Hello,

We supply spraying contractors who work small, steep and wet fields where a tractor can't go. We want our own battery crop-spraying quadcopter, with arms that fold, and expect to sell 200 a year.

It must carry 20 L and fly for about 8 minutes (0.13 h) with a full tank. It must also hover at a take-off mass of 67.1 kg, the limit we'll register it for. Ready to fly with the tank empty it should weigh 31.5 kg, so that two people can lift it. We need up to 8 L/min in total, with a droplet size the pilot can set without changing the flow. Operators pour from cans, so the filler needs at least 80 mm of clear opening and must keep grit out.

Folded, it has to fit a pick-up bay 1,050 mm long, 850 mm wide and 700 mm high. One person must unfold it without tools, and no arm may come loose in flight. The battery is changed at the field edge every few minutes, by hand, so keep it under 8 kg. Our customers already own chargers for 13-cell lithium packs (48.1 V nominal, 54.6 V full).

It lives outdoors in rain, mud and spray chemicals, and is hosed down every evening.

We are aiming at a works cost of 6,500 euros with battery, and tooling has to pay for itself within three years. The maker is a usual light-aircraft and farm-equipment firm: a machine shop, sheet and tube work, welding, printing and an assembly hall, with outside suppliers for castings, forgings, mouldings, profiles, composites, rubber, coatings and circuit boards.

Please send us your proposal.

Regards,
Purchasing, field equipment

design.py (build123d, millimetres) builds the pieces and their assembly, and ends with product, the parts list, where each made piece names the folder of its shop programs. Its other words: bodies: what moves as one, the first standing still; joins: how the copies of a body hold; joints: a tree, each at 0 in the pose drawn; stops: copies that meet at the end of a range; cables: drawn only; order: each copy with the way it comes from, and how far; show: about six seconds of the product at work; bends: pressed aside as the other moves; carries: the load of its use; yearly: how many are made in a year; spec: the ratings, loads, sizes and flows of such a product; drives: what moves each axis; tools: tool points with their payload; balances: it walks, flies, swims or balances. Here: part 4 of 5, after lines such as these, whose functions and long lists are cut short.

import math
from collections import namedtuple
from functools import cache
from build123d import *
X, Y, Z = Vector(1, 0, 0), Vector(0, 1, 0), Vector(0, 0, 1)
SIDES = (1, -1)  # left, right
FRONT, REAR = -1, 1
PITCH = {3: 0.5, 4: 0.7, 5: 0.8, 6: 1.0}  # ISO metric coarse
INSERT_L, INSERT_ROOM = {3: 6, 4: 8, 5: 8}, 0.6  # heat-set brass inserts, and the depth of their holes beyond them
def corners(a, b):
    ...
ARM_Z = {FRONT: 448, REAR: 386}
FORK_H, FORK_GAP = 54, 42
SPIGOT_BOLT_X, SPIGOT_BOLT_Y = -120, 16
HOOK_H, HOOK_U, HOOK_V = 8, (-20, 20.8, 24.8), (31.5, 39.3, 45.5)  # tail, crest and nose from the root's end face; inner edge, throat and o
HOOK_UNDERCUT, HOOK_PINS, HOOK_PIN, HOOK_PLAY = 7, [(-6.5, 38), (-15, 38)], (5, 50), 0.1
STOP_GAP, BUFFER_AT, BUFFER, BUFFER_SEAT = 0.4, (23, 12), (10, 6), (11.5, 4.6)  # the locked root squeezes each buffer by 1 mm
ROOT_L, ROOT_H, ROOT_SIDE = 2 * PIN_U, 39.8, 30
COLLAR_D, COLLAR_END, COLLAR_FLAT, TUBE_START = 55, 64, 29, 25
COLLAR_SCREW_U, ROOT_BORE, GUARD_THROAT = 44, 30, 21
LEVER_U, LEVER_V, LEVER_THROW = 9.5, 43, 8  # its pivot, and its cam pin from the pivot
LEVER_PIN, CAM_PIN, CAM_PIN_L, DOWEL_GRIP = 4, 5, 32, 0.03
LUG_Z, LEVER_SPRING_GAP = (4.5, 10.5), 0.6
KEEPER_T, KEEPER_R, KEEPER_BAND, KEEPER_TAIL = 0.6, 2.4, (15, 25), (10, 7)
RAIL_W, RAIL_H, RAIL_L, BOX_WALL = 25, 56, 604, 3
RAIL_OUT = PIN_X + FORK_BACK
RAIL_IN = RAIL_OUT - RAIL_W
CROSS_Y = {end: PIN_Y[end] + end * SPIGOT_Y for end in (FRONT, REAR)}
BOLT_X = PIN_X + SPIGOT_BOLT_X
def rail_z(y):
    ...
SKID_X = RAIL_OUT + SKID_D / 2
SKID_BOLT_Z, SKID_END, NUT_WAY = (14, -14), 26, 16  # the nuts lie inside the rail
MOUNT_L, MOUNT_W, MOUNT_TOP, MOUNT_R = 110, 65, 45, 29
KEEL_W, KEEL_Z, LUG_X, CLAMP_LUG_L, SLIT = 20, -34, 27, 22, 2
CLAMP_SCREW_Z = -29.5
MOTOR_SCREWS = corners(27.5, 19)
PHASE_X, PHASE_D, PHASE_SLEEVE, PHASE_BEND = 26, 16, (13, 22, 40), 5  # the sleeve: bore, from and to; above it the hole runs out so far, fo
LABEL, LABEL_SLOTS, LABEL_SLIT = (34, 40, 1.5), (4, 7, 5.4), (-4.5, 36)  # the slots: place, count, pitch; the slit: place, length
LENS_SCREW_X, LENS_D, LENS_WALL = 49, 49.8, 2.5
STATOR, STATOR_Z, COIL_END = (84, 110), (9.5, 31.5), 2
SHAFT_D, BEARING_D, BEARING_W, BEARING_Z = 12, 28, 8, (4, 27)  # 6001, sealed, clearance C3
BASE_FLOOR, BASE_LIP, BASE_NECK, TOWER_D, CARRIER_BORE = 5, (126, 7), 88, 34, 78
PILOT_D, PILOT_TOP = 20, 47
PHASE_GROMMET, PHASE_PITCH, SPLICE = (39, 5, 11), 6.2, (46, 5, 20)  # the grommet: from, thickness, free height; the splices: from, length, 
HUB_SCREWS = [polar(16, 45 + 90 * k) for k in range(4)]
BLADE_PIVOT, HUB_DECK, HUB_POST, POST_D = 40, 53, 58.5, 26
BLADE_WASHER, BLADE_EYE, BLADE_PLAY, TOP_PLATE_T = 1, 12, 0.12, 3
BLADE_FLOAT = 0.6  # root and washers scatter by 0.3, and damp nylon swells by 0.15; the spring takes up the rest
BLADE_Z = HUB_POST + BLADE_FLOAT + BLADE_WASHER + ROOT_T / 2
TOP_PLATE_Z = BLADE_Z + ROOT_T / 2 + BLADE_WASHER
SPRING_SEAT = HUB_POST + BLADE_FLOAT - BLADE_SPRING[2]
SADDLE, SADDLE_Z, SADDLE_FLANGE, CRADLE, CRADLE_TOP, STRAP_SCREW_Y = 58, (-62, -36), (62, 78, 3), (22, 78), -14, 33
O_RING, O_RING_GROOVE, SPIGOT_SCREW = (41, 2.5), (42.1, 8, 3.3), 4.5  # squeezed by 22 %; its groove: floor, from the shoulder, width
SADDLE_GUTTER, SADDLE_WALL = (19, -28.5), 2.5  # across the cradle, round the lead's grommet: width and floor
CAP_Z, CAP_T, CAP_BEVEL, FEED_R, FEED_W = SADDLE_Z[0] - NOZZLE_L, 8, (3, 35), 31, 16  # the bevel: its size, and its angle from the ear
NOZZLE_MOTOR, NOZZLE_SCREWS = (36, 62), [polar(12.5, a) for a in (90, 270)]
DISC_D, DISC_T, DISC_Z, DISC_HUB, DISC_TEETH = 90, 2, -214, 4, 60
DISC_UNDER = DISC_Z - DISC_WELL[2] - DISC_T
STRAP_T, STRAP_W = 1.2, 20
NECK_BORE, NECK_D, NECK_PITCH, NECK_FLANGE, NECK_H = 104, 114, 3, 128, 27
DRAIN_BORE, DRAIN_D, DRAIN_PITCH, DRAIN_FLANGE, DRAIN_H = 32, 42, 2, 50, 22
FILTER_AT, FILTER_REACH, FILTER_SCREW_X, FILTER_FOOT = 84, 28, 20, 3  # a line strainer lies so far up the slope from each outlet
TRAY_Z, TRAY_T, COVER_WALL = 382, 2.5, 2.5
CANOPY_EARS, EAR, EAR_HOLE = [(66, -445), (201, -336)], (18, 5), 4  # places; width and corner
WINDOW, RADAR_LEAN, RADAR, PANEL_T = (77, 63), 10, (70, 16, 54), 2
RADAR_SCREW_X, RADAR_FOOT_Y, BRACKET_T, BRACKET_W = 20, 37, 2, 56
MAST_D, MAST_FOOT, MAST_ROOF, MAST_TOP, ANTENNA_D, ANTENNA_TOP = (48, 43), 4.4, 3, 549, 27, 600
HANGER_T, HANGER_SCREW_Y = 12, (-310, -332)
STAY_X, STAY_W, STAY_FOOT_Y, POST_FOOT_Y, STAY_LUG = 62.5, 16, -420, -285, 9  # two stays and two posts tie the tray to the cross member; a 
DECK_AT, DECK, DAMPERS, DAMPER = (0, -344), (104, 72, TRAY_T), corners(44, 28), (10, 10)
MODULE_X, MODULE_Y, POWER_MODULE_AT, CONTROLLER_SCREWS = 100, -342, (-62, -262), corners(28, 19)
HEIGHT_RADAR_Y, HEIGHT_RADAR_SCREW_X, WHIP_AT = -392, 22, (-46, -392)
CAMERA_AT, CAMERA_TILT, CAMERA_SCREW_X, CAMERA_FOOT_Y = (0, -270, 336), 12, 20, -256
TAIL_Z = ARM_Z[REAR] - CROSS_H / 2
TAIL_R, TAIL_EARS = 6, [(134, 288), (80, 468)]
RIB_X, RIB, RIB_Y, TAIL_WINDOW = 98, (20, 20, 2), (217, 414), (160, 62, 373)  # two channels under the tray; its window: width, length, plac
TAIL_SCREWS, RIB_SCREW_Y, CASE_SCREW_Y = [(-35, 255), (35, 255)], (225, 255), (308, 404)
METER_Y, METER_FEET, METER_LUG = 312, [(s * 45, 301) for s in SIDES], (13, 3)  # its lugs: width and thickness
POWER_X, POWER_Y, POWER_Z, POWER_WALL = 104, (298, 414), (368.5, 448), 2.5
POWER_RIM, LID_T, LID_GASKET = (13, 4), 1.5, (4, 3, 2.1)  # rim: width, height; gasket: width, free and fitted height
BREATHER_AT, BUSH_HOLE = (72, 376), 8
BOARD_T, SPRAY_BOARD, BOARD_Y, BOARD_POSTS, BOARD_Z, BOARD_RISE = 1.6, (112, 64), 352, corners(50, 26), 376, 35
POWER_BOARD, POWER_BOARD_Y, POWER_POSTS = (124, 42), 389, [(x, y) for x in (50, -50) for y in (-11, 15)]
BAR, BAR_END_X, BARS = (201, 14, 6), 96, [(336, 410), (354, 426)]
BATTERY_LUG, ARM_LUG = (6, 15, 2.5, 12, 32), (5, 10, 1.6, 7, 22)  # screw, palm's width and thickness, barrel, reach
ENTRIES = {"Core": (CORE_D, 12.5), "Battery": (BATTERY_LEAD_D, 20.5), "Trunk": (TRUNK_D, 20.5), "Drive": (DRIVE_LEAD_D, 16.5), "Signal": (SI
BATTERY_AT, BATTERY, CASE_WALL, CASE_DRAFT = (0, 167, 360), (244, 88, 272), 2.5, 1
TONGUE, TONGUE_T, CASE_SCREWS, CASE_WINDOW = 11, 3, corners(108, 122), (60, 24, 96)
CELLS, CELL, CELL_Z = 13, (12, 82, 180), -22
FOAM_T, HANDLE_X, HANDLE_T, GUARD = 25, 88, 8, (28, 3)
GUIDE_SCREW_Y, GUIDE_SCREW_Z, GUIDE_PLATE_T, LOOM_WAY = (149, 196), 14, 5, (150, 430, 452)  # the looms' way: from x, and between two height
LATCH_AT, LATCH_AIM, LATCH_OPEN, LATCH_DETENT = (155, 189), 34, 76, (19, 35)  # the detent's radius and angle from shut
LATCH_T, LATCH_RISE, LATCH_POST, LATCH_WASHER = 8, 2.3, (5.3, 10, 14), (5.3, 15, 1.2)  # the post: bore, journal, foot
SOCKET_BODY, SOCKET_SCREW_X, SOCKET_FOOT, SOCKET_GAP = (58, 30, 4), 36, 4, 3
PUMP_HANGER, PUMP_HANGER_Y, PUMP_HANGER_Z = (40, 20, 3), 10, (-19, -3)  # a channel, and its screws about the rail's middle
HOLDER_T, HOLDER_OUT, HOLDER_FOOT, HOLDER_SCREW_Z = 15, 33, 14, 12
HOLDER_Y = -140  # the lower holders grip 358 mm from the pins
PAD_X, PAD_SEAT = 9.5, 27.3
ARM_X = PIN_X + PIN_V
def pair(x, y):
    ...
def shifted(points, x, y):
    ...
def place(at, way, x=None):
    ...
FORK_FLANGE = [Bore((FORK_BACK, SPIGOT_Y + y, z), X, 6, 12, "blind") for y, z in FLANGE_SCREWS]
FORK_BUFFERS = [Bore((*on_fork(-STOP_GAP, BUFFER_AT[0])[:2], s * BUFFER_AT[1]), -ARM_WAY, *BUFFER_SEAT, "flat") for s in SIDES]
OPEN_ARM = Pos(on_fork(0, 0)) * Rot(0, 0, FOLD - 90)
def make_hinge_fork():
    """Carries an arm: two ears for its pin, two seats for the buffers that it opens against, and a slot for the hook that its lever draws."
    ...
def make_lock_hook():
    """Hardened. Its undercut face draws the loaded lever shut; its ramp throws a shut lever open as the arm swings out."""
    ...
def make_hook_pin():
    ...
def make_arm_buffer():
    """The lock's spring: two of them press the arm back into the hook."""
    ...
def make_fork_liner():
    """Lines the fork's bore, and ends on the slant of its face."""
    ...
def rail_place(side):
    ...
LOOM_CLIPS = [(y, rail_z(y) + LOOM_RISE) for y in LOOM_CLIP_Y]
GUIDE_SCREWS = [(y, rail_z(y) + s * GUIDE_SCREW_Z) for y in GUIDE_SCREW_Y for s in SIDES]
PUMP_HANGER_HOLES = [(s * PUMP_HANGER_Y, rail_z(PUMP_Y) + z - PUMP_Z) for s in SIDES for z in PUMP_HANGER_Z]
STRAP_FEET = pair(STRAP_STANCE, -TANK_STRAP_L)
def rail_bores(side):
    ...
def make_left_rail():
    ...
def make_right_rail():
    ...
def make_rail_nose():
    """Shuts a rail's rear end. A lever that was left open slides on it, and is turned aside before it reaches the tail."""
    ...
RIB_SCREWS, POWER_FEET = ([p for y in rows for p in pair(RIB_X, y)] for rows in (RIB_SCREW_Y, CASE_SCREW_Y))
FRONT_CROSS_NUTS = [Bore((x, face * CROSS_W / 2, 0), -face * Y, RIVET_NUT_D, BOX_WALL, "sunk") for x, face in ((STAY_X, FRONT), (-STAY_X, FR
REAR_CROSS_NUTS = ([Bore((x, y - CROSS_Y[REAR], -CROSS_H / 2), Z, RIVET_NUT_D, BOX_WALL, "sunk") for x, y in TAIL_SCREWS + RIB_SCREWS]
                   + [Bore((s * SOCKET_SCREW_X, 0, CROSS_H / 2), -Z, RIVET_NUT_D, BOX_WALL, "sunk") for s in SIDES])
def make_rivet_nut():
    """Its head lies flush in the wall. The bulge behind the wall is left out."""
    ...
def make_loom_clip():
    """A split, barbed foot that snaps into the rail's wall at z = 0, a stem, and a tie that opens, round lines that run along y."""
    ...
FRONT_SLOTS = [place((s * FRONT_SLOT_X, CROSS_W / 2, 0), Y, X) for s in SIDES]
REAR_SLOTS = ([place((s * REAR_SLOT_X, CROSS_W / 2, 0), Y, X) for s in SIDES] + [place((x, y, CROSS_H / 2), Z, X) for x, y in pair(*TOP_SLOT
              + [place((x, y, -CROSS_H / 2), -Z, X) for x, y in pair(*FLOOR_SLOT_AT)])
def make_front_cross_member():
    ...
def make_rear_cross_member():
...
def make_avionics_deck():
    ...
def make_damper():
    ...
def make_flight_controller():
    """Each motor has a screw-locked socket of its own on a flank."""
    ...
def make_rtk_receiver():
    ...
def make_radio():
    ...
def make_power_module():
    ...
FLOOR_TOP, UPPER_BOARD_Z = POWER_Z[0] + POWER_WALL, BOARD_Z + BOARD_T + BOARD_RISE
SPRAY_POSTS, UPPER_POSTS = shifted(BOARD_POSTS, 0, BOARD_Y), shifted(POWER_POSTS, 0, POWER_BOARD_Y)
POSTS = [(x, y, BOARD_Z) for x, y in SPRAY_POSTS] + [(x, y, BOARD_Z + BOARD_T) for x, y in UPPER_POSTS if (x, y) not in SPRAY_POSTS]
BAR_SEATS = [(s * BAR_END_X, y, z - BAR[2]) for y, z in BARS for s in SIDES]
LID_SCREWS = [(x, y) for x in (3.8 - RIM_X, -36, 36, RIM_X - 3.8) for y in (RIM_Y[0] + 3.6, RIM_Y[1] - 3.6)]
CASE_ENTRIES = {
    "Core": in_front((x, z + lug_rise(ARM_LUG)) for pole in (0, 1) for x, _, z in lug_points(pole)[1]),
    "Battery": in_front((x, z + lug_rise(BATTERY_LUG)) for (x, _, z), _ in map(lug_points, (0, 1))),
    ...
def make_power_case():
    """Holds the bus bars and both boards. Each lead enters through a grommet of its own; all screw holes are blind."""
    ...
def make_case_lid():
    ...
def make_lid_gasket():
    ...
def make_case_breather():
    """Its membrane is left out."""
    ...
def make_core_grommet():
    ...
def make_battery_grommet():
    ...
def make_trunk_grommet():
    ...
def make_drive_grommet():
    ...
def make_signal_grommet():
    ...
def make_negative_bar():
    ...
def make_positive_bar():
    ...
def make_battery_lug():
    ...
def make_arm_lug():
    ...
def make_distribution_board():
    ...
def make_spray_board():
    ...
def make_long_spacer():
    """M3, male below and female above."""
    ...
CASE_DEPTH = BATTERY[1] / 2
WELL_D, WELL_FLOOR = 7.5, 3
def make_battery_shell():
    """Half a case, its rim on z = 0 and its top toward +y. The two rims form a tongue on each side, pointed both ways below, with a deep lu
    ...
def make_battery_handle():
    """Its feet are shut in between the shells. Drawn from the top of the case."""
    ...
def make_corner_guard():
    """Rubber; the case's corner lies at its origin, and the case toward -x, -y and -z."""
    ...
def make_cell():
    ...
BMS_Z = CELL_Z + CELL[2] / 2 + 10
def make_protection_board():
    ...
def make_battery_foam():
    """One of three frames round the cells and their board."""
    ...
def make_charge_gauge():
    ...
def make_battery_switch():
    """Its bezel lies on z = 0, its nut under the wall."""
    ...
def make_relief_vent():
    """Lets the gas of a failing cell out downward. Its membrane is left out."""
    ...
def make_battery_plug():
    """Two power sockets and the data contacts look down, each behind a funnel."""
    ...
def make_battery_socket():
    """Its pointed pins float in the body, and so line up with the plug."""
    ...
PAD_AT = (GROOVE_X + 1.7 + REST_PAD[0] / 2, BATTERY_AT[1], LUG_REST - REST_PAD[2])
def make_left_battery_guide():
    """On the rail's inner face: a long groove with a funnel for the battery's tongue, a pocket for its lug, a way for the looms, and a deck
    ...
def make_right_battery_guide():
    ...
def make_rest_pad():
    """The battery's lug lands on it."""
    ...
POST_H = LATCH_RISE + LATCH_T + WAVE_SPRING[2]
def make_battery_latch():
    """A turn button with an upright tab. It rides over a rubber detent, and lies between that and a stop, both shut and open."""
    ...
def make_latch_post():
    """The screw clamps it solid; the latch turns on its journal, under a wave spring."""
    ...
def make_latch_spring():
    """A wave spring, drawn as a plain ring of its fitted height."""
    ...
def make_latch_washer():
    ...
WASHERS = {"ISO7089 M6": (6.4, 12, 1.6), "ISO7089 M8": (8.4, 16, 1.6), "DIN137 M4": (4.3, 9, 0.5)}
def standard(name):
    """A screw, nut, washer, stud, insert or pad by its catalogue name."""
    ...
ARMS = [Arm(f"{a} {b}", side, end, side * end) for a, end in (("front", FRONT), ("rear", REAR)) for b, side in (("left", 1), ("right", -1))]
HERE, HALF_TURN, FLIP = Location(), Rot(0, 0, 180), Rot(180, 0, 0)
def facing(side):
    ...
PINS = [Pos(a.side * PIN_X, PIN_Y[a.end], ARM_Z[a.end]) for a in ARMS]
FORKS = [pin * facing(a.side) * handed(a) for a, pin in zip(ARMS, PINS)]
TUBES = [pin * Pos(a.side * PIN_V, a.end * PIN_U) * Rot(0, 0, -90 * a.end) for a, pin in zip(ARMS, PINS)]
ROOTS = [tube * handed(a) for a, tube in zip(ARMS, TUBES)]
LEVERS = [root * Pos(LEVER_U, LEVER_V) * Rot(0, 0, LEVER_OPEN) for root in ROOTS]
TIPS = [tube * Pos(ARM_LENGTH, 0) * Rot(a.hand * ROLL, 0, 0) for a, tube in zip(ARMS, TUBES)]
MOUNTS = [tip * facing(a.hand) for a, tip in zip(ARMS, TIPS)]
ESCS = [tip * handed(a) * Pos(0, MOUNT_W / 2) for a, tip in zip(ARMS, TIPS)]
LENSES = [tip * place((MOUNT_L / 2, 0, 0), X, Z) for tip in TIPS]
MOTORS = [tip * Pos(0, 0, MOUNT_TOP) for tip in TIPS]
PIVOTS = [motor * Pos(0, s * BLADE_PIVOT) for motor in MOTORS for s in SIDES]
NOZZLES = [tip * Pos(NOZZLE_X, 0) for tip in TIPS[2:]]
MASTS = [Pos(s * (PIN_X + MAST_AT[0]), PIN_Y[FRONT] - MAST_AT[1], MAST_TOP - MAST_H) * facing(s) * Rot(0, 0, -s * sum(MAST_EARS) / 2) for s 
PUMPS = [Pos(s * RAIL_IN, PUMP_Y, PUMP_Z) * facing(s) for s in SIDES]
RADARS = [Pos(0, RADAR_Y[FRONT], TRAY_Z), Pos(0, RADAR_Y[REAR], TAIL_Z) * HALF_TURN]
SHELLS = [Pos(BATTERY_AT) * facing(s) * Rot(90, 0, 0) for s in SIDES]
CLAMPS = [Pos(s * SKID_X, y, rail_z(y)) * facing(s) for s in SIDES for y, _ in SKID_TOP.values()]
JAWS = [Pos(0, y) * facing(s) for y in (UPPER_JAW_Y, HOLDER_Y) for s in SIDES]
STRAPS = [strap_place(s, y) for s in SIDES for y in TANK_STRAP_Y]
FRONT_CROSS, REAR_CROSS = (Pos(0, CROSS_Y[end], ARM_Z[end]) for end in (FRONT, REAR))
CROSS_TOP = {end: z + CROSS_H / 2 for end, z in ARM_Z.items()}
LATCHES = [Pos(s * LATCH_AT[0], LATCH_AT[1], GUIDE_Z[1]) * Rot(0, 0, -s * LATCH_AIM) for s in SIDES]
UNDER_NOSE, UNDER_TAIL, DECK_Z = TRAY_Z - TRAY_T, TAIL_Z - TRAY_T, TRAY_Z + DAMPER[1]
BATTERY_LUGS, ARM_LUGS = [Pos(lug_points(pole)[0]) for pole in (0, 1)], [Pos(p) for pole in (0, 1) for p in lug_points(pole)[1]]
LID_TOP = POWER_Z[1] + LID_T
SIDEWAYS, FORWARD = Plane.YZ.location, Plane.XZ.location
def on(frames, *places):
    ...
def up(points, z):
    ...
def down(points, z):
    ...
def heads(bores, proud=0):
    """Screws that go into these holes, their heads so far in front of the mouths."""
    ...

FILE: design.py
def guard_place(i, j, k):
    corner = Vector(BATTERY_AT) + Vector(i * (BATTERY[0] / 2 - 0.6), j * CASE_DEPTH, k * (BATTERY[2] / 2 - 0.6))
    return place(corner, k * Z, i * X if i * j * k > 0 else j * Y)


def spigot_bolts(end):
    return shifted(corners(BOLT_X, SPIGOT_BOLT_Y), 0, CROSS_Y[end])


def blades(hand):
    return [p * Pos(0, 0, BLADE_Z) * HALF_TURN for k, p in enumerate(PIVOTS) if ARMS[k // 2].hand == hand]


AT = {
    # frame
    "Front cross member": [FRONT_CROSS],
    "Rear cross member": [REAR_CROSS],
    "Left rail": [rail_place(1)],
    "Right rail": [rail_place(-1)],
    "Hinge fork": FORKS,
    "Fork screw, thread lock": on(FORKS, *heads(FORK_FLANGE, BOX_WALL)),
    "Lock hook": on(FORKS, OPEN_ARM * Pos(0, 0, -HOOK_H / 2)),
    "Hook pin": on(FORKS, *(OPEN_ARM * Pos(u, v, -HOOK_PIN[1] / 2) for u, v in HOOK_PINS)),
    "Arm buffer": on(FORKS, *heads(FORK_BUFFERS, -BUFFER_SEAT[1])),
    "Fork liner": FORKS,
    "Rail nose": [rail_place(s) * Pos(0, RAIL_L / 2) for s in SIDES],
    "Slot grommet": on([FRONT_CROSS], *FRONT_SLOTS) + on([REAR_CROSS], *REAR_SLOTS),
    "Rivet nut": [at for s in SIDES for at in on([rail_place(s)], *heads([b for b in rail_bores(s) if b.kind == "sunk"]))] + on([REAR_CROSS], *heads(REAR_CROSS_NUTS))
                 + on([FRONT_CROSS], *heads(FRONT_CROSS_NUTS)),
    "Loom clip": [place((s * RAIL_IN, y, z), -s * X, Z) for s in SIDES for y, z in LOOM_CLIPS],
    "Tray hanger": [Pos(s * BOLT_X - HANGER_T / 2, 0) * SIDEWAYS for s in SIDES],
    "Front spigot bolt": up(spigot_bolts(FRONT), CROSS_TOP[FRONT]),
    "Rear spigot bolt": up(spigot_bolts(REAR), CROSS_TOP[REAR]),
    "Spigot nut": down(spigot_bolts(REAR), TAIL_Z),
    "Left skid": [HERE],
    "Right skid": [HERE],
    "Skid insert": on(CLAMPS, Pos(0, 0, SKID_END)),
    "Skid clamp": CLAMPS,
    "Skid bolt": on(CLAMPS, *heads(CLAMP_BOLTS)),
    "Skid nut": on(CLAMPS, *(place((RAIL_OUT - BOX_WALL - SKID_X, 0, z), -X) for z in SKID_BOLT_Z)),
    "Left upper arm holder": [HERE],
    "Right upper arm holder": [HERE],
    "Lower arm holder": on(JAWS[2:], Pos(0, HOLDER_T / 2) * FORWARD),
    "Upper holder screw": up(ear_points(UPPER_HOLDER_SCREWS), UPPER_HOLDER_Z + HOLDER_FOOT),
    "Lower holder screw": on(JAWS[2:], *(place((RAIL_OUT - BOX_WALL, 0, rail_z(HOLDER_Y) + s * HOLDER_SCREW_Z), -X) for s in SIDES)),
    "Holder pad": [jaws * place((ARM_X + PAD_X, 0, ARM_Z[a.end] + s * PAD_SEAT), s * Z) for a, jaws in zip(ARMS, JAWS) for s in SIDES],
    "Hinge pin": on(PINS, Pos(0, 0, FORK_H / 2)),
    "Hinge washer": on(PINS, *down([(0, 0)], -FORK_H / 2)),
    "Hinge nut": on(PINS, *down([(0, 0)], -FORK_H / 2 - WASHERS["ISO7089 M8"][2])),
    # arms
    "Arm root": ROOTS,
    "Loom guard": on(ROOTS, place((0.5, 0, 0), X)),
    "Hinge bush": on(PINS, *(place((0, 0, s * ROOT_H / 2), s * Z) for s in SIDES)),
    **{f"{a.name.capitalize()} tube": [tube] for a, tube in zip(ARMS, TUBES)},
    "Lever keeper": on(ROOTS, place((COLLAR_SCREW_U, COLLAR_FLAT + KEEPER_T / 2, 0), X, -Z)),
    "Collar screw, thread lock": on(ROOTS, *heads(ROOT_TAPS[:1], KEEPER_T), *heads(ROOT_TAPS[1:])),
    "Lock lever": LEVERS,

    "Cam pin": on(LEVERS, Pos(LEVER_THROW, 0, -CAM_PIN_L / 2)),
    "Lever pin": on(LEVERS, *(place((0, 0, s * LUG_Z[0]), s * Z) for s in SIDES)),
    "Lever wave washer": on(LEVERS, *(place((0, 0, s * LUG_Z[1]), s * Z) for s in SIDES)),
    "Motor mount": MOUNTS,
    "Clamp screw": on(MOUNTS, *(place((s * LUG_X, -KEEL_W / 2, CLAMP_SCREW_Z), -Y) for s in SIDES)),
    "Tube screw": on(MOUNTS, place((0, -MOUNT_W / 2, 0), -Y)),
    "Phase sleeve": on(TIPS, Pos(PHASE_X, 0, PHASE_SLEEVE[1])),
    "Speed controller": ESCS,
    "Controller case": ESCS,
    "Controller plate": on(ESCS, place((0, ESC_SEAT, 0), Y, X)),
    "Controller screw": on(ESCS, *heads(ESC_BORES, LABEL[2])),
    "Lamp lens": LENSES,
    "Lamp board": on(LENSES, Pos(0, 0, LENS_LEDGE - BOARD_T)),
    "Lens screw": on(TIPS, *(place((LENS_SCREW_X, s * MOUNT_W / 2, 0), s * Y) for s in SIDES)),
    "Motor base": MOTORS,
    "Motor screw": on(MOTORS, *up(MOTOR_SCREWS, BASE_FLOOR)),
    "Stator": MOTORS,
    "Phase grommet": on(MOTORS, place((PHASE_GROMMET[0], 0, STATOR_Z[0] / 2), X, Y)),
    "Bearing outer ring": on(MOTORS, *(Pos(0, 0, z) for z in BEARING_Z)),
    "Bearing spring": on(MOTORS, Pos(0, 0, SPRING_FLOOR)),
    # rotors
    "Bearing inner ring": on(MOTORS, *(Pos(0, 0, z) for z in BEARING_Z)),
    "Bearing spacer": on(MOTORS, Pos(0, 0, BEARING_Z[0] + BEARING_W)),
    "Bell spacer": on(MOTORS, Pos(0, 0, TOWER_TOP)),
    "Motor shaft": MOTORS,
    "Motor bell": MOTORS,
    "Magnet ring": MOTORS,
    "Shaft nut, thread lock": on(MOTORS, Pos(0, 0, PILOT_TOP)),
    "Propeller hub": MOTORS,
    "Hub screw": on(MOTORS, *up(HUB_SCREWS, HUB_DECK)),
    "Blade bush": PIVOTS,
    "Blade washer": on(PIVOTS, Pos(0, 0, HUB_POST + BLADE_FLOAT), Pos(0, 0, TOP_PLATE_Z - BLADE_WASHER)),
    "Blade spring": on(PIVOTS, Pos(0, 0, SPRING_SEAT)),
    "Anticlockwise blade": blades(1),
    "Clockwise blade": blades(-1),
    "Blade liner": on(PIVOTS, Pos(0, 0, BLADE_Z)),
    "Hub plate": on(MOTORS, Pos(0, 0, TOP_PLATE_Z)),
    "Blade bolt washer": on(PIVOTS, Pos(0, 0, TOP_PLATE_Z + TOP_PLATE_T)),
    "Blade bolt": on(PIVOTS, Pos(0, 0, TOP_PLATE_Z + TOP_PLATE_T + WASHERS["ISO7089 M6"][2])),
    # nozzles
    "Nozzle saddle": NOZZLES,
    "Nozzle grommet": on(NOZZLES, Pos(0, 0, SADDLE_GUTTER[1])),
    "Nozzle O-ring": on(NOZZLES, *(Pos(0, 0, z + O_RING_GROOVE[2] / 2) for z in GROOVE_Z)),
    "Nozzle strap": on(NOZZLES, place((0, 0, 0), X, Y)),
    "Strap screw": on(NOZZLES, *(Pos(0, s * STRAP_SCREW_Y, STRAP_EAR + STRAP_T) for s in SIDES)),
    "Nozzle body": NOZZLES,
    "Body screw, thread lock": on(NOZZLES, *heads(BODY_BORES)),
    "Nozzle cap": NOZZLES,
    "Feed plug, thread lock": on(NOZZLES, *heads(FEED_BORES[1:], -0.3)),
    "Shaft seal": on(NOZZLES, Pos(0, 0, SEAL_SEAT)),
    "Nozzle motor": NOZZLES,
    "Nozzle motor screw": on(NOZZLES, *down(NOZZLE_SCREWS, CAP_Z - CAP_T)),
    "Drip valve": on(NOZZLES, Pos(FEED_R, 0, CAP_Z)),
    "Nozzle motor shaft": NOZZLES,
    "Spray disc": on(NOZZLES, Pos(0, 0, DISC_Z)),
    "Disc nut": on(NOZZLES, *down([(0, 0)], DISC_UNDER)),
    # tank and pumps
    "Tank": [HERE],
    "Filler neck": [FILLER],
    "Filler strainer": [FILLER * Pos(0, 0, NECK_H - STRAINER_RIM[0])],
    "Filler gasket": [FILLER * Pos(0, 0, NECK_H + GASKET_T - GASKET_FREE)],
    "Filler cap": [FILLER * Pos(0, 0, NECK_H + GASKET_T)],
    "Drain boss": [DRAIN],
    "Drain gasket": [DRAIN * Pos(0, 0, DRAIN_H + GASKET_T - GASKET_FREE)],
    "Drain cap": [DRAIN * Pos(0, 0, DRAIN_H + GASKET_T)],
    "Vent valve": [VENT],
    "Tank grommet": SUMP_HOLES,
    "Sump outlet": SUMP_PLACES[:2],
    "Float switch": SUMP_PLACES[2:],
    "Tank boss": BOSSES,
    "Tank insert": on(BOSSES, *heads(BOSS_SEAT)),
    "Line strainer": FILTERS,
    "Strainer screw": on(FILTERS, *up(FILTER_SCREWS, FILTER_FOOT)),
    "Tank strap": STRAPS,
    "Tank screw": on(STRAPS, Pos(0, 0, BRACKET_T)),
    "Strap foot screw": on(STRAPS, *up(STRAP_FEET, BRACKET_T)),
    "Pump hanger": PUMPS,
    "Pump": PUMPS,
    "Pump rotor": PUMPS,
    "Pump screw": on(PUMPS, *(place((-PUMP_HANGER[2], y, z), -X) for y, z in PUMP_HOLES)),
    "Hanger screw": on(PUMPS, *(place((-PUMP_HANGER[2], y, z), -X) for y, z in PUMP_HANGER_HOLES)),
    "Flowmeter": [Pos(0, METER_Y, UNDER_TAIL)],
    # nose and tail
    "Nose tray": [Pos(0, 0, UNDER_NOSE)],
    "Rear tray": [Pos(0, 0, UNDER_TAIL)],
    "Tray rib": up(pair(RIB_X, 0), UNDER_TAIL),
    "Rib screw": down(RIB_SCREWS, UNDER_TAIL - RIB[2]),
    "Clinch nut": down(NOSE_NUTS, UNDER_NOSE) + down(TAIL_NUTS, UNDER_TAIL),
    "Clinch stud": up(NOSE_FEET, UNDER_NOSE) + down(CAMERA_FEET, TRAY_Z) + up(radar_feet(REAR), UNDER_TAIL) + down(METER_FEET, TAIL_Z),
    "Tray screw, thread lock": up([p for y in HANGER_SCREW_Y for p in pair(BOLT_X, y)], TRAY_Z) + down(TAIL_SCREWS, UNDER_TAIL)
                               + on([FRONT_CROSS], *heads(FRONT_CROSS_NUTS, BRACKET_T)),
    "Tray stay": [Pos(s * STAY_X, 0) * SIDEWAYS for s in SIDES],
    "Tray post": [Pos(0, CROSS_Y[FRONT]) * facing(s) * Pos(0, -CROSS_Y[FRONT]) * SIDEWAYS for s in SIDES],
    "Cable grommet": up(NOSE_GROMMETS[1:], TRAY_Z),
    "Radar bracket": on(RADARS, SIDEWAYS),
    "Obstacle radar": on(RADARS, RADAR_FACE),
    "Radar window": on(RADARS, RADAR_FACE * Pos(0, PANEL_T, (WINDOW[1] - 1) / 2) * Rot(90, 0, 0)),
    "Radar screw": on(RADARS, *(RADAR_FACE * place((s * RADAR_SCREW_X, RADAR_BACK + BRACKET_T, RADAR_MID), Y) for s in SIDES)),
    "Bracket nut": (up(NOSE_FEET, TRAY_Z + BRACKET_T) + down(CAMERA_FEET, UNDER_NOSE - BRACKET_T) + up(radar_feet(REAR), TAIL_Z + BRACKET_T)
                    + down(METER_FEET, UNDER_TAIL - METER_LUG[1])),
    "Height radar": [Pos(0, HEIGHT_RADAR_Y, UNDER_NOSE)],
    "Height radar screw": up(pair(HEIGHT_RADAR_SCREW_X, HEIGHT_RADAR_Y), TRAY_Z),
    "Camera bracket": [SIDEWAYS],
    "Camera": [CAMERA],
    "Camera screw": [CAMERA * place((s * CAMERA_SCREW_X, BRACKET_T, 0), Y) for s in SIDES],
    "Radio antenna": [Pos(*WHIP_AT, UNDER_NOSE)],
    "Radio antenna nut": [Pos(*WHIP_AT, TRAY_Z)],
    "Damper": up(shifted(DAMPERS, *DECK_AT), TRAY_Z),
    "Avionics deck": [Pos(*DECK_AT, DECK_Z)],
    "Damper screw": down(shifted(DAMPERS, *DECK_AT), UNDER_NOSE) + up(shifted(DAMPERS, *DECK_AT), DECK_Z + DECK[2]),
    "Flight controller": [Pos(*DECK_AT, DECK_Z + DECK[2])],
    "Flight controller screw": down(shifted(CONTROLLER_SCREWS, *DECK_AT), DECK_Z),
    "RTK receiver": [Pos(MODULE_X, MODULE_Y, TRAY_Z)],
    "Radio": [Pos(-MODULE_X, MODULE_Y, TRAY_Z)],
    "Power module": [Pos(*POWER_MODULE_AT, TRAY_Z)],
    "Mast": MASTS,
    "Mast screw": on(MASTS, *up(MAST_HOLES, MAST_FOOT)),
    "RTK antenna": on(MASTS, Pos(0, 0, MAST_H)),
    "Antenna nut": on(MASTS, *down([(0, 0)], MAST_H - MAST_ROOF)),
    "Canopy": [HERE],
    "Rear cover": [HERE],
    "Cover screw": up(ear_points(CANOPY_EARS), TRAY_Z + COVER_WALL) + up(ear_points(TAIL_EARS), TAIL_Z + COVER_WALL),
    # power case
    "Power case": [HERE],
    "Small case insert": up(LID_SCREWS, POWER_Z[1]) + [Pos(p) for p in POSTS],
    "Large case insert": [Pos(p) for p in BAR_SEATS] + down(POWER_FEET, TAIL_Z),
    "Case screw": down(POWER_FEET, UNDER_TAIL - RIB[2]),
    "Case breather": down([BREATHER_AT], POWER_Z[0]),
    "Spray board": [Pos(0, BOARD_Y, BOARD_Z)],
    "Long spacer": up(UPPER_POSTS, BOARD_Z + BOARD_T),
    "Distribution board": [Pos(0, POWER_BOARD_Y, UPPER_BOARD_Z)],
    "Board screw": up([p for p in SPRAY_POSTS if p not in UPPER_POSTS], BOARD_Z + BOARD_T) + up(UPPER_POSTS, UPPER_BOARD_Z + BOARD_T),
    **{f"{name} bar": [Pos(0, y, z - BAR[2])] for name, (y, z) in zip(("Negative", "Positive"), BARS)},
    "Bar screw": [Pos(x, y, z + BAR[2]) for x, y, z in BAR_SEATS],
    "Battery lug": BATTERY_LUGS,
    "Battery lug screw": on(BATTERY_LUGS, Pos(0, 0, BATTERY_LUG[2])),
    "Arm lug": ARM_LUGS,
    "Arm lug screw": on(ARM_LUGS, Pos(0, 0, ARM_LUG[2])),
    **{f"{kind} grommet": places for kind, places in CASE_ENTRIES.items()},
    "Lid gasket": [Pos(0, 0, POWER_Z[1] - LID_GASKET[2])],
    "Case lid": [Pos(0, 0, POWER_Z[1])],
    "Lid screw": up(LID_SCREWS, LID_TOP),
    # battery and its bay
    "Left battery guide": [HERE],
    "Right battery guide": [HERE],
    "Guide screw": [place((s * (RAIL_IN - GUIDE_PLATE_T), y, z), -s * X) for s in SIDES for y, z in GUIDE_SCREWS],
    "Rest pad": up(pair(*PAD_AT[:2]), PAD_AT[2]),
    "Latch insert": LATCHES,
    "Latch detent": [latch * Rot(0, 0, s * LATCH_DETENT[1]) * Pos(0, -LATCH_DETENT[0]) * FLIP for s, latch in zip(SIDES, LATCHES)],
    "Battery socket": [Pos(0, CROSS_Y[REAR], CROSS_TOP[REAR])],
    "Socket screw": up(pair(SOCKET_SCREW_X, CROSS_Y[REAR]), CROSS_TOP[REAR] + SOCKET_FOOT),
    "Latch post": LATCHES,
    "Battery latch": on(LATCHES, Pos(0, 0, LATCH_RISE)),
    "Latch spring": on(LATCHES, Pos(0, 0, LATCH_RISE + LATCH_T)),
    "Latch washer": on(LATCHES, Pos(0, 0, POST_H)),
    "Latch screw": on(LATCHES, Pos(0, 0, POST_H + LATCH_WASHER[2])),
    "Battery shell": SHELLS,
    "Shell screw": on(SHELLS, *up([p for p in CASE_SCREWS if p[0] > 0], WELL_FLOOR)),
    "Battery handle": [SHELLS[0] * Pos(0, BATTERY[2] / 2, -HANDLE_T / 2)],
    "Corner guard": [guard_place(i, j, k) for i, j in corners(1, 1) for k in SIDES],
    "Cell": [Pos(BATTERY_AT) * Pos((k - (CELLS - 1) / 2) * CELL[0], 0, CELL_Z) for k in range(CELLS)],
    "Protection board": [Pos(BATTERY_AT) * Pos(0, 0, BMS_Z)],
    "Battery foam": [SHELLS[0] * Pos(0, 0, (0.5 - k) * FOAM_T) for k in range(3)],
    "Battery switch": [Pos(BATTERY_AT) * Pos(0, 0, BATTERY[2] / 2)],
    "Relief vent": [Pos(BATTERY_AT) * Pos(0, 0, -BATTERY[2] / 2) * FLIP],
    "Charge gauge": [SHELLS[0] * Pos(0, CASE_WINDOW[2], CASE_DEPTH - CASE_WALL)],
    "Battery plug": [SHELLS[1] * Pos(0, CASE_WINDOW[2], CASE_DEPTH - CASE_WALL)],
}

BLACK, PAINT, NAVY, BRIGHT = "#1b1b1d anodised aluminium", "#19191b paint", "#1c2356 plastic", "stainless steel"
BLACK_PLASTIC, ALLOY, SHEET = "#151517 plastic", "aluminium 6061-T6", "aluminium 5052-H32"

# material, finish
MADE = {
    **dict.fromkeys(["Front cross member", "Rear cross member", "Left rail", "Right rail", "Hinge fork", "Tray hanger", "Skid clamp",
                     "Arm root", "Lock lever", "Motor base", "Motor bell", "Propeller hub", "Hub plate", "Nozzle saddle", "Nozzle cap",
                     "Nose tray", "Rear tray", "Avionics deck"], (ALLOY, BLACK)),
    **dict.fromkeys(["Left skid", "Right skid"], (ALLOY, PAINT)),
    **dict.fromkeys(["Motor mount", "Controller case", "Pump hanger", "Tray rib"], ("aluminium 6063-T6", BLACK)),
    **dict.fromkeys(["Tank strap", "Radar bracket", "Camera bracket", "Tray stay", "Tray post", "Case lid"], (SHEET, BLACK)),
    "Controller plate": (SHEET, "#4a4a4e anodised aluminium"),
    "Nozzle body": (ALLOY, "#2f4690 anodised aluminium"),
    "Blade liner": (ALLOY, "#4a4a4e anodised aluminium"),
    "Hinge pin": ("alloy steel 42CrMo4", "nickel"),  # bar as sold, 30 HRC
    **dict.fromkeys(["Motor shaft", "Bearing spacer", "Bell spacer", "Blade bush", "Latch post"], ("stainless steel 303", BRIGHT)),
    "Lock hook": ("stainless steel 420", BRIGHT),
    **dict.fromkeys(["Negative bar", "Positive bar"], ("copper", "tin")),
    "Lever keeper": ("stainless spring steel 301", "blackened steel"),
    "Nozzle strap": ("stainless steel 304", PAINT),
    **dict.fromkeys(["Blade washer", "Spray disc", "Battery handle", "Skid insert"], ("acetal (POM)", BLACK_PLASTIC)),
    "Lower arm holder": ("ASA", BLACK_PLASTIC),
    **dict.fromkeys(["Left upper arm holder", "Right upper arm holder", "Left battery guide", "Right battery guide", "Battery latch", "Rail nose", "Loom guard", "Power case"], ("PA12", BLACK_PLASTIC)),
    **dict.fromkeys(["Anticlockwise blade", "Clockwise blade"], ("PA6-GF30", "#303034 plastic")),
    "Lamp lens": ("PC", "clear"),
    **dict.fromkeys(["Tank", "Tank boss"], ("HDPE", "#d9d9de plastic")),
    **dict.fromkeys(["Filler neck", "Drain boss"], ("HDPE", BLACK_PLASTIC)),
    "Filler cap": ("PP", "#2f33b8 plastic"),
    "Drain cap": ("PP", BLACK_PLASTIC),
    **dict.fromkeys(["Rest pad", "Corner guard", "Phase grommet"], ("rubber EPDM", "black rubber")),
    **dict.fromkeys(["Filler gasket", "Drain gasket", "Lid gasket"], ("foam", "black foam")),  # closed-cell EPDM sponge
    **dict.fromkeys(["Canopy", "Rear cover"], ("ASA", NAVY)),
    "Mast": ("PA6-GF30", NAVY),
    "Radar window": ("ASA", "#202022 plastic"),
    "Battery shell": ("PC-ABS V0", "#8f9093 plastic"),
    "Battery foam": ("foam", "dark grey foam"),
    **dict.fromkeys(["Distribution board", "Spray board"], ("FR4", "green plastic")),
    "Lamp board": ("FR4", "white plastic"),
}

A2 = {"material": "stainless steel 304", "finish": BRIGHT}
# A2-70 throughout. Screws that go into metal threads carry a nylon locking patch (DIN 267-28), unless they are set with thread lock, which seals the thread too.
STANDARD = {
    "Fork screw, thread lock": "ISO4762 M6x12", "Blade bolt": "ISO4762 M6x40", "Blade bolt washer": "ISO7089 M6", "Hinge washer": "ISO7089 M8", "Hinge nut": "ISO7040 M8",
    "Collar screw, thread lock": "ISO4762 M4x6", "Lever wave washer": "DIN137 M4", "Clinch nut": "CLINCH M3", "Clinch stud": "STUD M4x12",
    "Clamp screw": "ISO4762 M4x20", "Controller screw": "ISO7380 M4x40", "Motor screw": "ISO4762 M5x12", "Shaft nut, thread lock": "ISO4035 M10x1", "Hub screw": "ISO4762 M4x16",
    "Upper holder screw": "ISO7380 M4x20", "Lens screw": "ISO7380 M3x10", "Nozzle motor screw": "ISO7380 M3x12", "Battery lug screw": "ISO4762 M6x10", "Arm lug screw": "ISO4762 M5x8",
    **dict.fromkeys(["Front spigot bolt", "Rear spigot bolt", "Skid bolt"], "ISO4762 M6x50"),
    **dict.fromkeys(["Spigot nut", "Skid nut"], "ISO7040 M6"),
    **dict.fromkeys(["Disc nut", "Bracket nut"], "ISO10511 M4"),
    **dict.fromkeys(["Holder pad", "Latch detent"], "FOOT 10x3"),
    **dict.fromkeys(["Socket screw", "Guide screw", "Rib screw"], "ISO7380 M4x16"),
    **dict.fromkeys(["Lower holder screw", "Hanger screw"], "ISO7380 M4x14"),
    **dict.fromkeys(["Mast screw", "Tray screw, thread lock", "Tank screw", "Strap foot screw", "Case screw", "Bar screw"], "ISO7380 M4x12"),
    **dict.fromkeys(["Tube screw", "Strap screw", "Pump screw", "Strainer screw"], "ISO7380 M4x10"),
    **dict.fromkeys(["Radar screw", "Height radar screw", "Camera screw"], "ISO7380 M4x8"),
    **dict.fromkeys(["Cover screw", "Flight controller screw"], "ISO7380 M3x8"),
    **dict.fromkeys(["Body screw, thread lock", "Damper screw", "Board screw", "Lid screw"], "ISO7380 M3x6"),
    **{name: f"INSERT M{m}x{INSERT_L[m]}" for name, m in (("Small case insert", 3), ("Large case insert", 4), ("Tank insert", 4), ("Latch insert", 5))},
    "Radio antenna nut": "ISO4035 M6", "Antenna nut": "ISO4035 M10x1", "Latch screw": "ISO7380 M5x20", "Shell screw": "TAPPING 2.9x13", "Feed plug, thread lock": "ISO4026 M5x5",
}

MOTOR_NAME = "frameless outrunner motor 110x22, 36N42P, 95 rpm/V, 54 V, 2250 W, 8.5 N m, sensorless"
NOZZLE_NAME = "brushless motor with PWM driver 36 x 62, 36-80 V, 250 W, 16000 rpm, potted, IP55"
PUMP_NAME = "brushless motor 48 V 60 W with driver and diaphragm pump head, 5 L/min"

# what it is sold as, material, finish, grams
BOUGHT = {
    **{f"{a.name.capitalize()} tube": ("twill carbon fibre tube 50 x 46 x 589, cut and drilled", "carbon fibre", "#2b2b2e plastic", 270) for a in ARMS},
    "Hinge bush": ("flanged PTFE-lined bronze plain bearing 10 x 12 x 12", "phosphor bronze", "bronze", 4),
    "Cam pin": ("hardened dowel ISO 8734 5 m6 x 32, stainless C1", "stainless steel 420", BRIGHT, 5),
    "Lever pin": ("hardened dowel ISO 8734 4 m6 x 12, stainless C1", "stainless steel 420", BRIGHT, 1),
    "Hook pin": ("hardened dowel ISO 8734 5 m6 x 50, stainless C1", "stainless steel 420", BRIGHT, 7.6),
    "Arm buffer": ("polyurethane spring buffer 10 x 6, 90 Shore A, 450 N at 1 mm", "polyurethane rubber", "black rubber", 0.6),
    "Fork liner": ("nylon tube 22 x 20, cut to length", "PA6", BLACK_PLASTIC, 8),
    "Phase sleeve": ("nylon tube 16 x 13, cut to length", "PA6", BLACK_PLASTIC, 2),
    "Blade spring": ("wave spring 12.4 x 18, 4 free, 60 N at 2, solid at 1", "stainless spring steel 301", BRIGHT, 0.6),
    "Latch spring": ("wave spring 10.4 x 16, 2.4 free, 60 N at 1.2", "stainless spring steel 301", BRIGHT, 0.5),
    "Bearing spring": ("bearing preload wave spring 22 x 27.6, 2.6 free, 60 N at 1.0", "stainless spring steel 301", BRIGHT, 0.7),
    "Latch washer": ("large washer DIN 9021 5.3 x 15", "stainless steel 304", BRIGHT, 1.5),
    "Rivet nut": ("knurled rivet nut M4, reduced head, grip 2.5-4.5", "stainless steel 304", BRIGHT, 1.5),
    "Loom clip": ("snap-in standoff cable tie, releasable, for bundles to 16 mm", "PA6", BLACK_PLASTIC, 1),
    "Slot grommet": ("oval cable grommet 60 x 22 for a 3 mm wall", "rubber EPDM", "black rubber", 4),
    "Speed controller": ("potted FOC speed controller, 60 V 80 A, 150 A for 10 s, opto-isolated PWM input, locking plugs, with 12 V lamp supply", "epoxy", BLACK_PLASTIC, 150),
    "Stator": (MOTOR_NAME, "electrical steel M270-35A", "copper", 635),
    "Magnet ring": (MOTOR_NAME, "steel", "steel", 310),
    "Shaft seal": ("rotary shaft seal 6 x 15 x 4", "rubber FKM", "black rubber", 1),
    "Nozzle motor": (NOZZLE_NAME, "aluminium", BLACK, 165),
    "Nozzle motor shaft": (NOZZLE_NAME, "stainless steel 316", BRIGHT, 11),
    "Drip valve": ("anti-drip check valve 0.3 bar, M6 to barb for 8 x 5 hose", "stainless steel 316", "blackened steel", 12),
    "Filler strainer": ("basket strainer 104 mm, 40 mesh", "PP", "white plastic", 20),
    "Vent valve": ("push-in breather valve 8 mm", "rubber EPDM", "black rubber", 1),
    "Tank grommet": ("top-hat tank grommet 12 x 16", "rubber EPDM", "black rubber", 1),
    "Cable grommet": ("cable grommet 10 x 14", "rubber EPDM", "black rubber", 1),
    **{f"{kind} grommet": (f"push-in sealing grommet for {lead} mm cable in a {hole} mm hole, IP67", "rubber EPDM", "black rubber", round(hole ** 2 / 140, 1))
       for kind, (lead, hole) in ENTRIES.items()},
    "Case breather": ("push-in membrane breather 8 mm, IP67", "rubber EPDM", "black rubber", 0.5),
    "Relief vent": ("push-in pressure relief vent 8 mm, opens at 0.1 bar, IP67", "rubber EPDM", "black rubber", 0.5),
    "Sump outlet": ("push-in tank elbow 12 mm, barb for 12 mm hose", "PP", BLACK_PLASTIC, 4),
    "Line strainer": ("line strainer, 50 mesh, with a screw-off bowl that shuts the inlet, barbs for 12 mm hose", "PP", BLACK_PLASTIC, 28),
    "Float switch": ("push-in float switch, reed contact 50 V 0.5 A", "PP", BLACK_PLASTIC, 8),
    "Pump": (PUMP_NAME, "PP", BLACK_PLASTIC, 290),
    "Pump rotor": (PUMP_NAME, "steel", "steel", 90),
    "Flowmeter": ("ultrasonic flowmeter, two channels of 0.25-5 L/min, 12 V", "PP", BLACK_PLASTIC, 110),
    "Obstacle radar": ("obstacle radar 77 GHz, 5-30 m, 12 V 3 W, CAN, IP67", "PBT", BLACK_PLASTIC, 85),
    "Height radar": ("terrain radar 24 GHz, 12 V 2 W, CAN, IP67", "PBT", "#2a2a2d plastic", 90),
    "Camera": ("FPV camera with two LED lamps, 12 V 8 W, IP67", "aluminium", "#323235 plastic", 110),
    "Radio antenna": ("whip antenna 2.4 GHz, bulkhead", "TPU", BLACK_PLASTIC, 10),
    "RTK antenna": ("helical GNSS antenna, bulkhead SMA", "ASA", BLACK_PLASTIC, 25),
    "Damper": ("silicone vibration damper 10 x 10, M3 both ends", "silicone", "blue rubber", 2),
    "Flight controller": ("flight controller with IMU and barometer, 12 V 4 W, two CAN buses, four PWM outputs on screw-locked sockets, IP67", "aluminium", BLACK, 110),
    "RTK receiver": ("dual-antenna RTK receiver, 12 V 2 W, CAN, IP67", "aluminium", BLACK, 75),
    "Radio": ("control and video radio 2.4 GHz, 12 V 3 W, IP67", "aluminium", BLACK, 65),
    "Power module": ("power module with fuse and CAN hub, 60 V to 12 V 5 A, IP67", "aluminium", BLACK, 70),
    "Battery lug": ("tinned tubular cable lug 35 mm2, M6", "copper", "tin", 14),
    "Arm lug": ("tinned tubular cable lug 10 mm2, M5", "copper", "tin", 4),
    "Long spacer": ("hex spacer M3 x 35, male-female", "stainless steel 303", BRIGHT, 7),
    "Battery socket": ("blind-mate battery connector 300 A, 550 A for 10 s, with data pins, aircraft side, contacts floating by 1.5 mm", "PA6-GF30 V0", BLACK_PLASTIC, 110),
    "Battery plug": ("blind-mate battery connector 300 A, 550 A for 10 s, with data pins, pack side", "PA6-GF30 V0", BLACK_PLASTIC, 110),
    "Battery switch": ("push switch 16 mm, 36 V 2 A, IP67", "stainless steel 304", BRIGHT, 12),
    "Charge gauge": ("charge gauge panel with four LEDs, 3.3 V, IP67", "PC", BLACK_PLASTIC, 10),
    "Cell": ("lithium polymer pouch cell 3.7 V 20 Ah, 25 C", "aluminium laminate", "aluminium", 440),
    "Protection board": ("battery protection board 13S 300 A, 550 A for 10 s, with balancing, MOSFET switch, fuse, shunt, thermistors and isolated CAN", "FR4", "green plastic", 190),
}


def placed(name, shape=None):
    shape = standard(STANDARD[name]) if shape is None else shape
    return [where * shape for where in AT[name]]


if __name__ == "__main__":
    assembly = Compound(children=[
        *placed("Front cross member", make_front_cross_member()),  # Front cross member
        *placed("Rear cross member", make_rear_cross_member()),  # Rear cross member
        *placed("Left rail", make_left_rail()),  # Left rail
        *placed("Right rail", make_right_rail()),  # Right rail
        *placed("Hinge fork", make_hinge_fork()),  # Hinge fork
        *placed("Fork screw, thread lock"),  # Fork screw, thread lock
        *placed("Lock hook", make_lock_hook()),  # Lock hook
        *placed("Hook pin", make_hook_pin()),  # Hook pin
        *placed("Arm buffer", make_arm_buffer()),  # Arm buffer
        *placed("Fork liner", make_fork_liner()),  # Fork liner
        *placed("Rail nose", make_rail_nose()),  # Rail nose
        *placed("Slot grommet", make_slot_grommet()),  # Slot grommet
        *placed("Rivet nut", make_rivet_nut()),  # Rivet nut
        *placed("Loom clip", make_loom_clip()),  # Loom clip
        *placed("Tray hanger", make_tray_hanger()),  # Tray hanger
        *placed("Front spigot bolt"),  # Front spigot bolt
        *placed("Rear spigot bolt"),  # Rear spigot bolt
        *placed("Spigot nut"),  # Spigot nut
        *placed("Left skid", make_left_skid()),  # Left skid
        *placed("Right skid", make_right_skid()),  # Right skid
        *placed("Skid insert", make_skid_insert()),  # Skid insert
        *placed("Skid clamp", make_skid_clamp()),  # Skid clamp
        *placed("Skid bolt"),  # Skid bolt
        *placed("Skid nut"),  # Skid nut
        *placed("Left upper arm holder", make_left_upper_arm_holder()),  # Left upper arm holder
        *placed("Right upper arm holder", make_right_upper_arm_holder()),  # Right upper arm holder
        *placed("Lower arm holder", make_lower_arm_holder()),  # Lower arm holder
        *placed("Upper holder screw"),  # Upper holder screw
        *placed("Lower holder screw"),  # Lower holder screw
        *placed("Holder pad"),  # Holder pad
        *placed("Hinge pin", make_hinge_pin()),  # Hinge pin
        *placed("Hinge washer"),  # Hinge washer
        *placed("Hinge nut"),  # Hinge nut
        *placed("Arm root", make_arm_root()),  # Arm root
        *placed("Loom guard", make_loom_guard()),  # Loom guard
        *placed("Hinge bush", make_hinge_bush()),  # Hinge bush
        *placed("Front left tube", make_front_left_tube()),  # Front left tube
        *placed("Front right tube", make_front_right_tube()),  # Front right tube
        *placed("Rear left tube", make_rear_left_tube()),  # Rear left tube
        *placed("Rear right tube", make_rear_right_tube()),  # Rear right tube
        *placed("Lever keeper", make_lever_keeper()),  # Lever keeper

        *placed("Collar screw, thread lock"),  # Collar screw, thread lock
        *placed("Lock lever", make_lock_lever()),  # Lock lever
        *placed("Cam pin", make_cam_pin()),  # Cam pin
        *placed("Lever pin", make_lever_pin()),  # Lever pin
        *placed("Lever wave washer"),  # Lever wave washer
        *placed("Motor mount", make_motor_mount()),  # Motor mount
        *placed("Clamp screw"),  # Clamp screw
        *placed("Tube screw"),  # Tube screw
        *placed("Phase sleeve", make_phase_sleeve()),  # Phase sleeve
        *placed("Speed controller", make_speed_controller()),  # Speed controller
        *placed("Controller case", make_controller_case()),  # Controller case
        *placed("Controller plate", make_controller_plate()),  # Controller plate
        *placed("Controller screw"),  # Controller screw
        *placed("Lamp lens", make_lamp_lens()),  # Lamp lens
        *placed("Lamp board", make_lamp_board()),  # Lamp board
        *placed("Lens screw"),  # Lens screw
        *placed("Motor base", make_motor_base()),  # Motor base
        *placed("Motor screw"),  # Motor screw
        *placed("Stator", make_stator()),  # Stator
        *placed("Phase grommet", make_phase_grommet()),  # Phase grommet
        *placed("Bearing outer ring", make_bearing_outer_ring()),  # Bearing outer ring
        *placed("Bearing spring", make_bearing_spring()),  # Bearing spring
        *placed("Bearing inner ring", make_bearing_inner_ring()),  # Bearing inner ring
        *placed("Bearing spacer", make_bearing_spacer()),  # Bearing spacer
        *placed("Bell spacer", make_bell_spacer()),  # Bell spacer
        *placed("Motor shaft", make_motor_shaft()),  # Motor shaft
        *placed("Motor bell", make_motor_bell()),  # Motor bell
        *placed("Magnet ring", make_magnet_ring()),  # Magnet ring
        *placed("Shaft nut, thread lock"),  # Shaft nut, thread lock
        *placed("Propeller hub", make_propeller_hub()),  # Propeller hub
        *placed("Hub screw"),  # Hub screw
        *placed("Blade bush", make_blade_bush()),  # Blade bush
        *placed("Blade washer", make_blade_washer()),  # Blade washer
        *placed("Blade spring", make_blade_spring()),  # Blade spring
        *placed("Anticlockwise blade", make_anticlockwise_blade()),  # Anticlockwise blade
        *placed("Clockwise blade", make_clockwise_blade()),  # Clockwise blade
        *placed("Blade liner", make_blade_liner()),  # Blade liner
        *placed("Hub plate", make_hub_plate()),  # Hub plate
        *placed("Blade bolt washer"),  # Blade bolt washer
        *placed("Blade bolt"),  # Blade bolt
        *placed("Nozzle saddle", make_nozzle_saddle()),  # Nozzle saddle
        *placed("Nozzle grommet", make_nozzle_grommet()),  # Nozzle grommet
        *placed("Nozzle O-ring", make_nozzle_o_ring()),  # Nozzle O-ring
        *placed("Nozzle strap", make_nozzle_strap()),  # Nozzle strap
        *placed("Strap screw"),  # Strap screw
        *placed("Nozzle body", make_nozzle_body()),  # Nozzle body
        *placed("Body screw, thread lock"),  # Body screw, thread lock
        *placed("Nozzle cap", make_nozzle_cap()),  # Nozzle cap
        *placed("Feed plug, thread lock"),  # Feed plug, thread lock
        *placed("Shaft seal", make_shaft_seal()),  # Shaft seal
        *placed("Nozzle motor", make_nozzle_motor()),  # Nozzle motor
        *placed("Nozzle motor screw"),  # Nozzle motor screw
        *placed("Drip valve", make_drip_valve()),  # Drip valve
        *placed("Nozzle motor shaft", make_nozzle_motor_shaft()),  # Nozzle motor shaft
        *placed("Spray disc", make_spray_disc()),  # Spray disc
        *placed("Disc nut"),  # Disc nut
        *placed("Tank", make_tank()),  # Tank
        *placed("Filler neck", make_filler_neck()),  # Filler neck
        *placed("Filler strainer", make_filler_strainer()),  # Filler strainer
        *placed("Filler gasket", make_filler_gasket()),  # Filler gasket
        *placed("Filler cap", make_filler_cap()),  # Filler cap
        *placed("Drain boss", make_drain_boss()),  # Drain boss
        *placed("Drain gasket", make_drain_gasket()),  # Drain gasket
        *placed("Drain cap", make_drain_cap()),  # Drain cap
        *placed("Vent valve", make_vent_valve()),  # Vent valve
        *placed("Tank grommet", make_tank_grommet()),  # Tank grommet
        *placed("Sump outlet", make_sump_outlet()),  # Sump outlet
        *placed("Float switch", make_float_switch()),  # Float switch
        *placed("Tank boss", make_tank_boss()),  # Tank boss
        *placed("Tank insert"),  # Tank insert
        *placed("Line strainer", make_line_strainer()),  # Line strainer
        *placed("Strainer screw"),  # Strainer screw
        *placed("Tank strap", make_tank_strap()),  # Tank strap
        *placed("Tank screw"),  # Tank screw
        *placed("Strap foot screw"),  # Strap foot screw
        *placed("Pump hanger", make_pump_hanger()),  # Pump hanger
        *placed("Pump", make_pump()),  # Pump
        *placed("Pump rotor", make_pump_rotor()),  # Pump rotor
        *placed("Pump screw"),  # Pump screw
        *placed("Hanger screw"),  # Hanger screw
        *placed("Flowmeter", make_flowmeter()),  # Flowmeter
        *placed("Nose tray", make_nose_tray()),  # Nose tray
        *placed("Rear tray", make_rear_tray()),  # Rear tray
        *placed("Tray rib", make_tray_rib()),  # Tray rib
        *placed("Rib screw"),  # Rib screw
        *placed("Clinch nut"),  # Clinch nut
        *placed("Clinch stud"),  # Clinch stud
        *placed("Tray screw, thread lock"),  # Tray screw, thread lock
        *placed("Tray stay", make_tray_stay()),  # Tray stay
        *placed("Tray post", make_tray_post()),  # Tray post
        *placed("Cable grommet", make_cable_grommet()),  # Cable grommet
        *placed("Radar bracket", make_radar_bracket()),  # Radar bracket
        *placed("Obstacle radar", make_obstacle_radar()),  # Obstacle radar
        *placed("Radar window", make_radar_window()),  # Radar window
        *placed("Radar screw"),  # Radar screw
        *placed("Bracket nut"),  # Bracket nut
        *placed("Height radar", make_height_radar()),  # Height radar
        *placed("Height radar screw"),  # Height radar screw
        *placed("Camera bracket", make_camera_bracket()),  # Camera bracket
        *placed("Camera", make_camera()),  # Camera
        *placed("Camera screw"),  # Camera screw
        *placed("Radio antenna", make_radio_antenna()),  # Radio antenna
        *placed("Radio antenna nut"),  # Radio antenna nut
        *placed("Damper", make_damper()),  # Damper
        *placed("Avionics deck", make_avionics_deck()),  # Avionics deck
        *placed("Damper screw"),  # Damper screw
        *placed("Flight controller", make_flight_controller()),  # Flight controller
        *placed("Flight controller screw"),  # Flight controller screw
        *placed("RTK receiver", make_rtk_receiver()),  # RTK receiver
        *placed("Radio", make_radio()),  # Radio
        *placed("Power module", make_power_module()),  # Power module
        *placed("Mast", make_mast()),  # Mast
        *placed("Mast screw"),  # Mast screw
        *placed("RTK antenna", make_rtk_antenna()),  # RTK antenna
        *placed("Antenna nut"),  # Antenna nut
        *placed("Canopy", make_canopy()),  # Canopy
        *placed("Rear cover", make_rear_cover()),  # Rear cover
        *placed("Cover screw"),  # Cover screw
        *placed("Power case", make_power_case()),  # Power case
        *placed("Small case insert"),  # Small case insert
        *placed("Large case insert"),  # Large case insert
        *placed("Case screw"),  # Case screw
        *placed("Case breather", make_case_breather()),  # Case breather
        *placed("Spray board", make_spray_board()),  # Spray board
        *placed("Long spacer", make_long_spacer()),  # Long spacer
        *placed("Distribution board", make_distribution_board()),  # Distribution board
        *placed("Board screw"),  # Board screw
        *placed("Negative bar", make_negative_bar()),  # Negative bar
        *placed("Positive bar", make_positive_bar()),  # Positive bar
        *placed("Bar screw"),  # Bar screw
        *placed("Battery lug", make_battery_lug()),  # Battery lug
        *placed("Battery lug screw"),  # Battery lug screw
        *placed("Arm lug", make_arm_lug()),  # Arm lug
        *placed("Arm lug screw"),  # Arm lug screw
        *placed("Core grommet", make_core_grommet()),  # Core grommet
        *placed("Battery grommet", make_battery_grommet()),  # Battery grommet
        *placed("Trunk grommet", make_trunk_grommet()),  # Trunk grommet
        *placed("Drive grommet", make_drive_grommet()),  # Drive grommet
        *placed("Signal grommet", make_signal_grommet()),  # Signal grommet
        *placed("Lid gasket", make_lid_gasket()),  # Lid gasket
        *placed("Case lid", make_case_lid()),  # Case lid
        *placed("Lid screw"),  # Lid screw
        *placed("Left battery guide", make_left_battery_guide()),  # Left battery guide
        *placed("Right battery guide", make_right_battery_guide()),  # Right battery guide
        *placed("Guide screw"),  # Guide screw
        *placed("Rest pad", make_rest_pad()),  # Rest pad
        *placed("Latch insert"),  # Latch insert
        *placed("Latch detent"),  # Latch detent
        *placed("Battery socket", make_battery_socket()),  # Battery socket
        *placed("Socket screw"),  # Socket screw
        *placed("Latch post", make_latch_post()),  # Latch post
        *placed("Battery latch", make_battery_latch()),  # Battery latch
        *placed("Latch spring", make_latch_spring()),  # Latch spring
        *placed("Latch washer", make_latch_washer()),  # Latch washer
        *placed("Latch screw"),  # Latch screw
        *placed("Battery shell", make_battery_shell()),  # Battery shell
        *placed("Shell screw"),  # Shell screw
        *placed("Battery handle", make_battery_handle()),  # Battery handle
        *placed("Corner guard", make_corner_guard()),  # Corner guard
        *placed("Cell", make_cell()),  # Cell
        *placed("Protection board", make_protection_board()),  # Protection board
        *placed("Battery foam", make_battery_foam()),  # Battery foam
        *placed("Battery switch", make_battery_switch()),  # Battery switch
        *placed("Relief vent", make_relief_vent()),  # Relief vent
        *placed("Charge gauge", make_charge_gauge()),  # Charge gauge
        *placed("Battery plug", make_battery_plug()),  # Battery plug
    ])


# ---------------------------------------------------------------- the product

def point(where, *p):
    return [round(v, 3) for v in (where * Pos(*p) if p else where).position]


def way(where, *v):
    return [round(c, 6) for c in (where * Pos(*(v or (0, 0, 1)))).position - where.position]


def every(*names):
    return [f"{name}-{k + 1}" for name in names for k in range(len(AT[name]))]


def share(k, n, *names):
    """The copies that belong to the k-th of n like assemblies."""
    return [c for name in names for c in every(name)[k * len(AT[name]) // n:(k + 1) * len(AT[name]) // n]]


def thread(male, d, start, end, pitch=None):
    return {"male": male, "d": d, "pitch": pitch or PITCH[d], "from": list(start), "to": list(end)}


def tapped(d, points, along, depth):
    return [thread(False, d, p, Vector(p) + along * depth) for p in points]
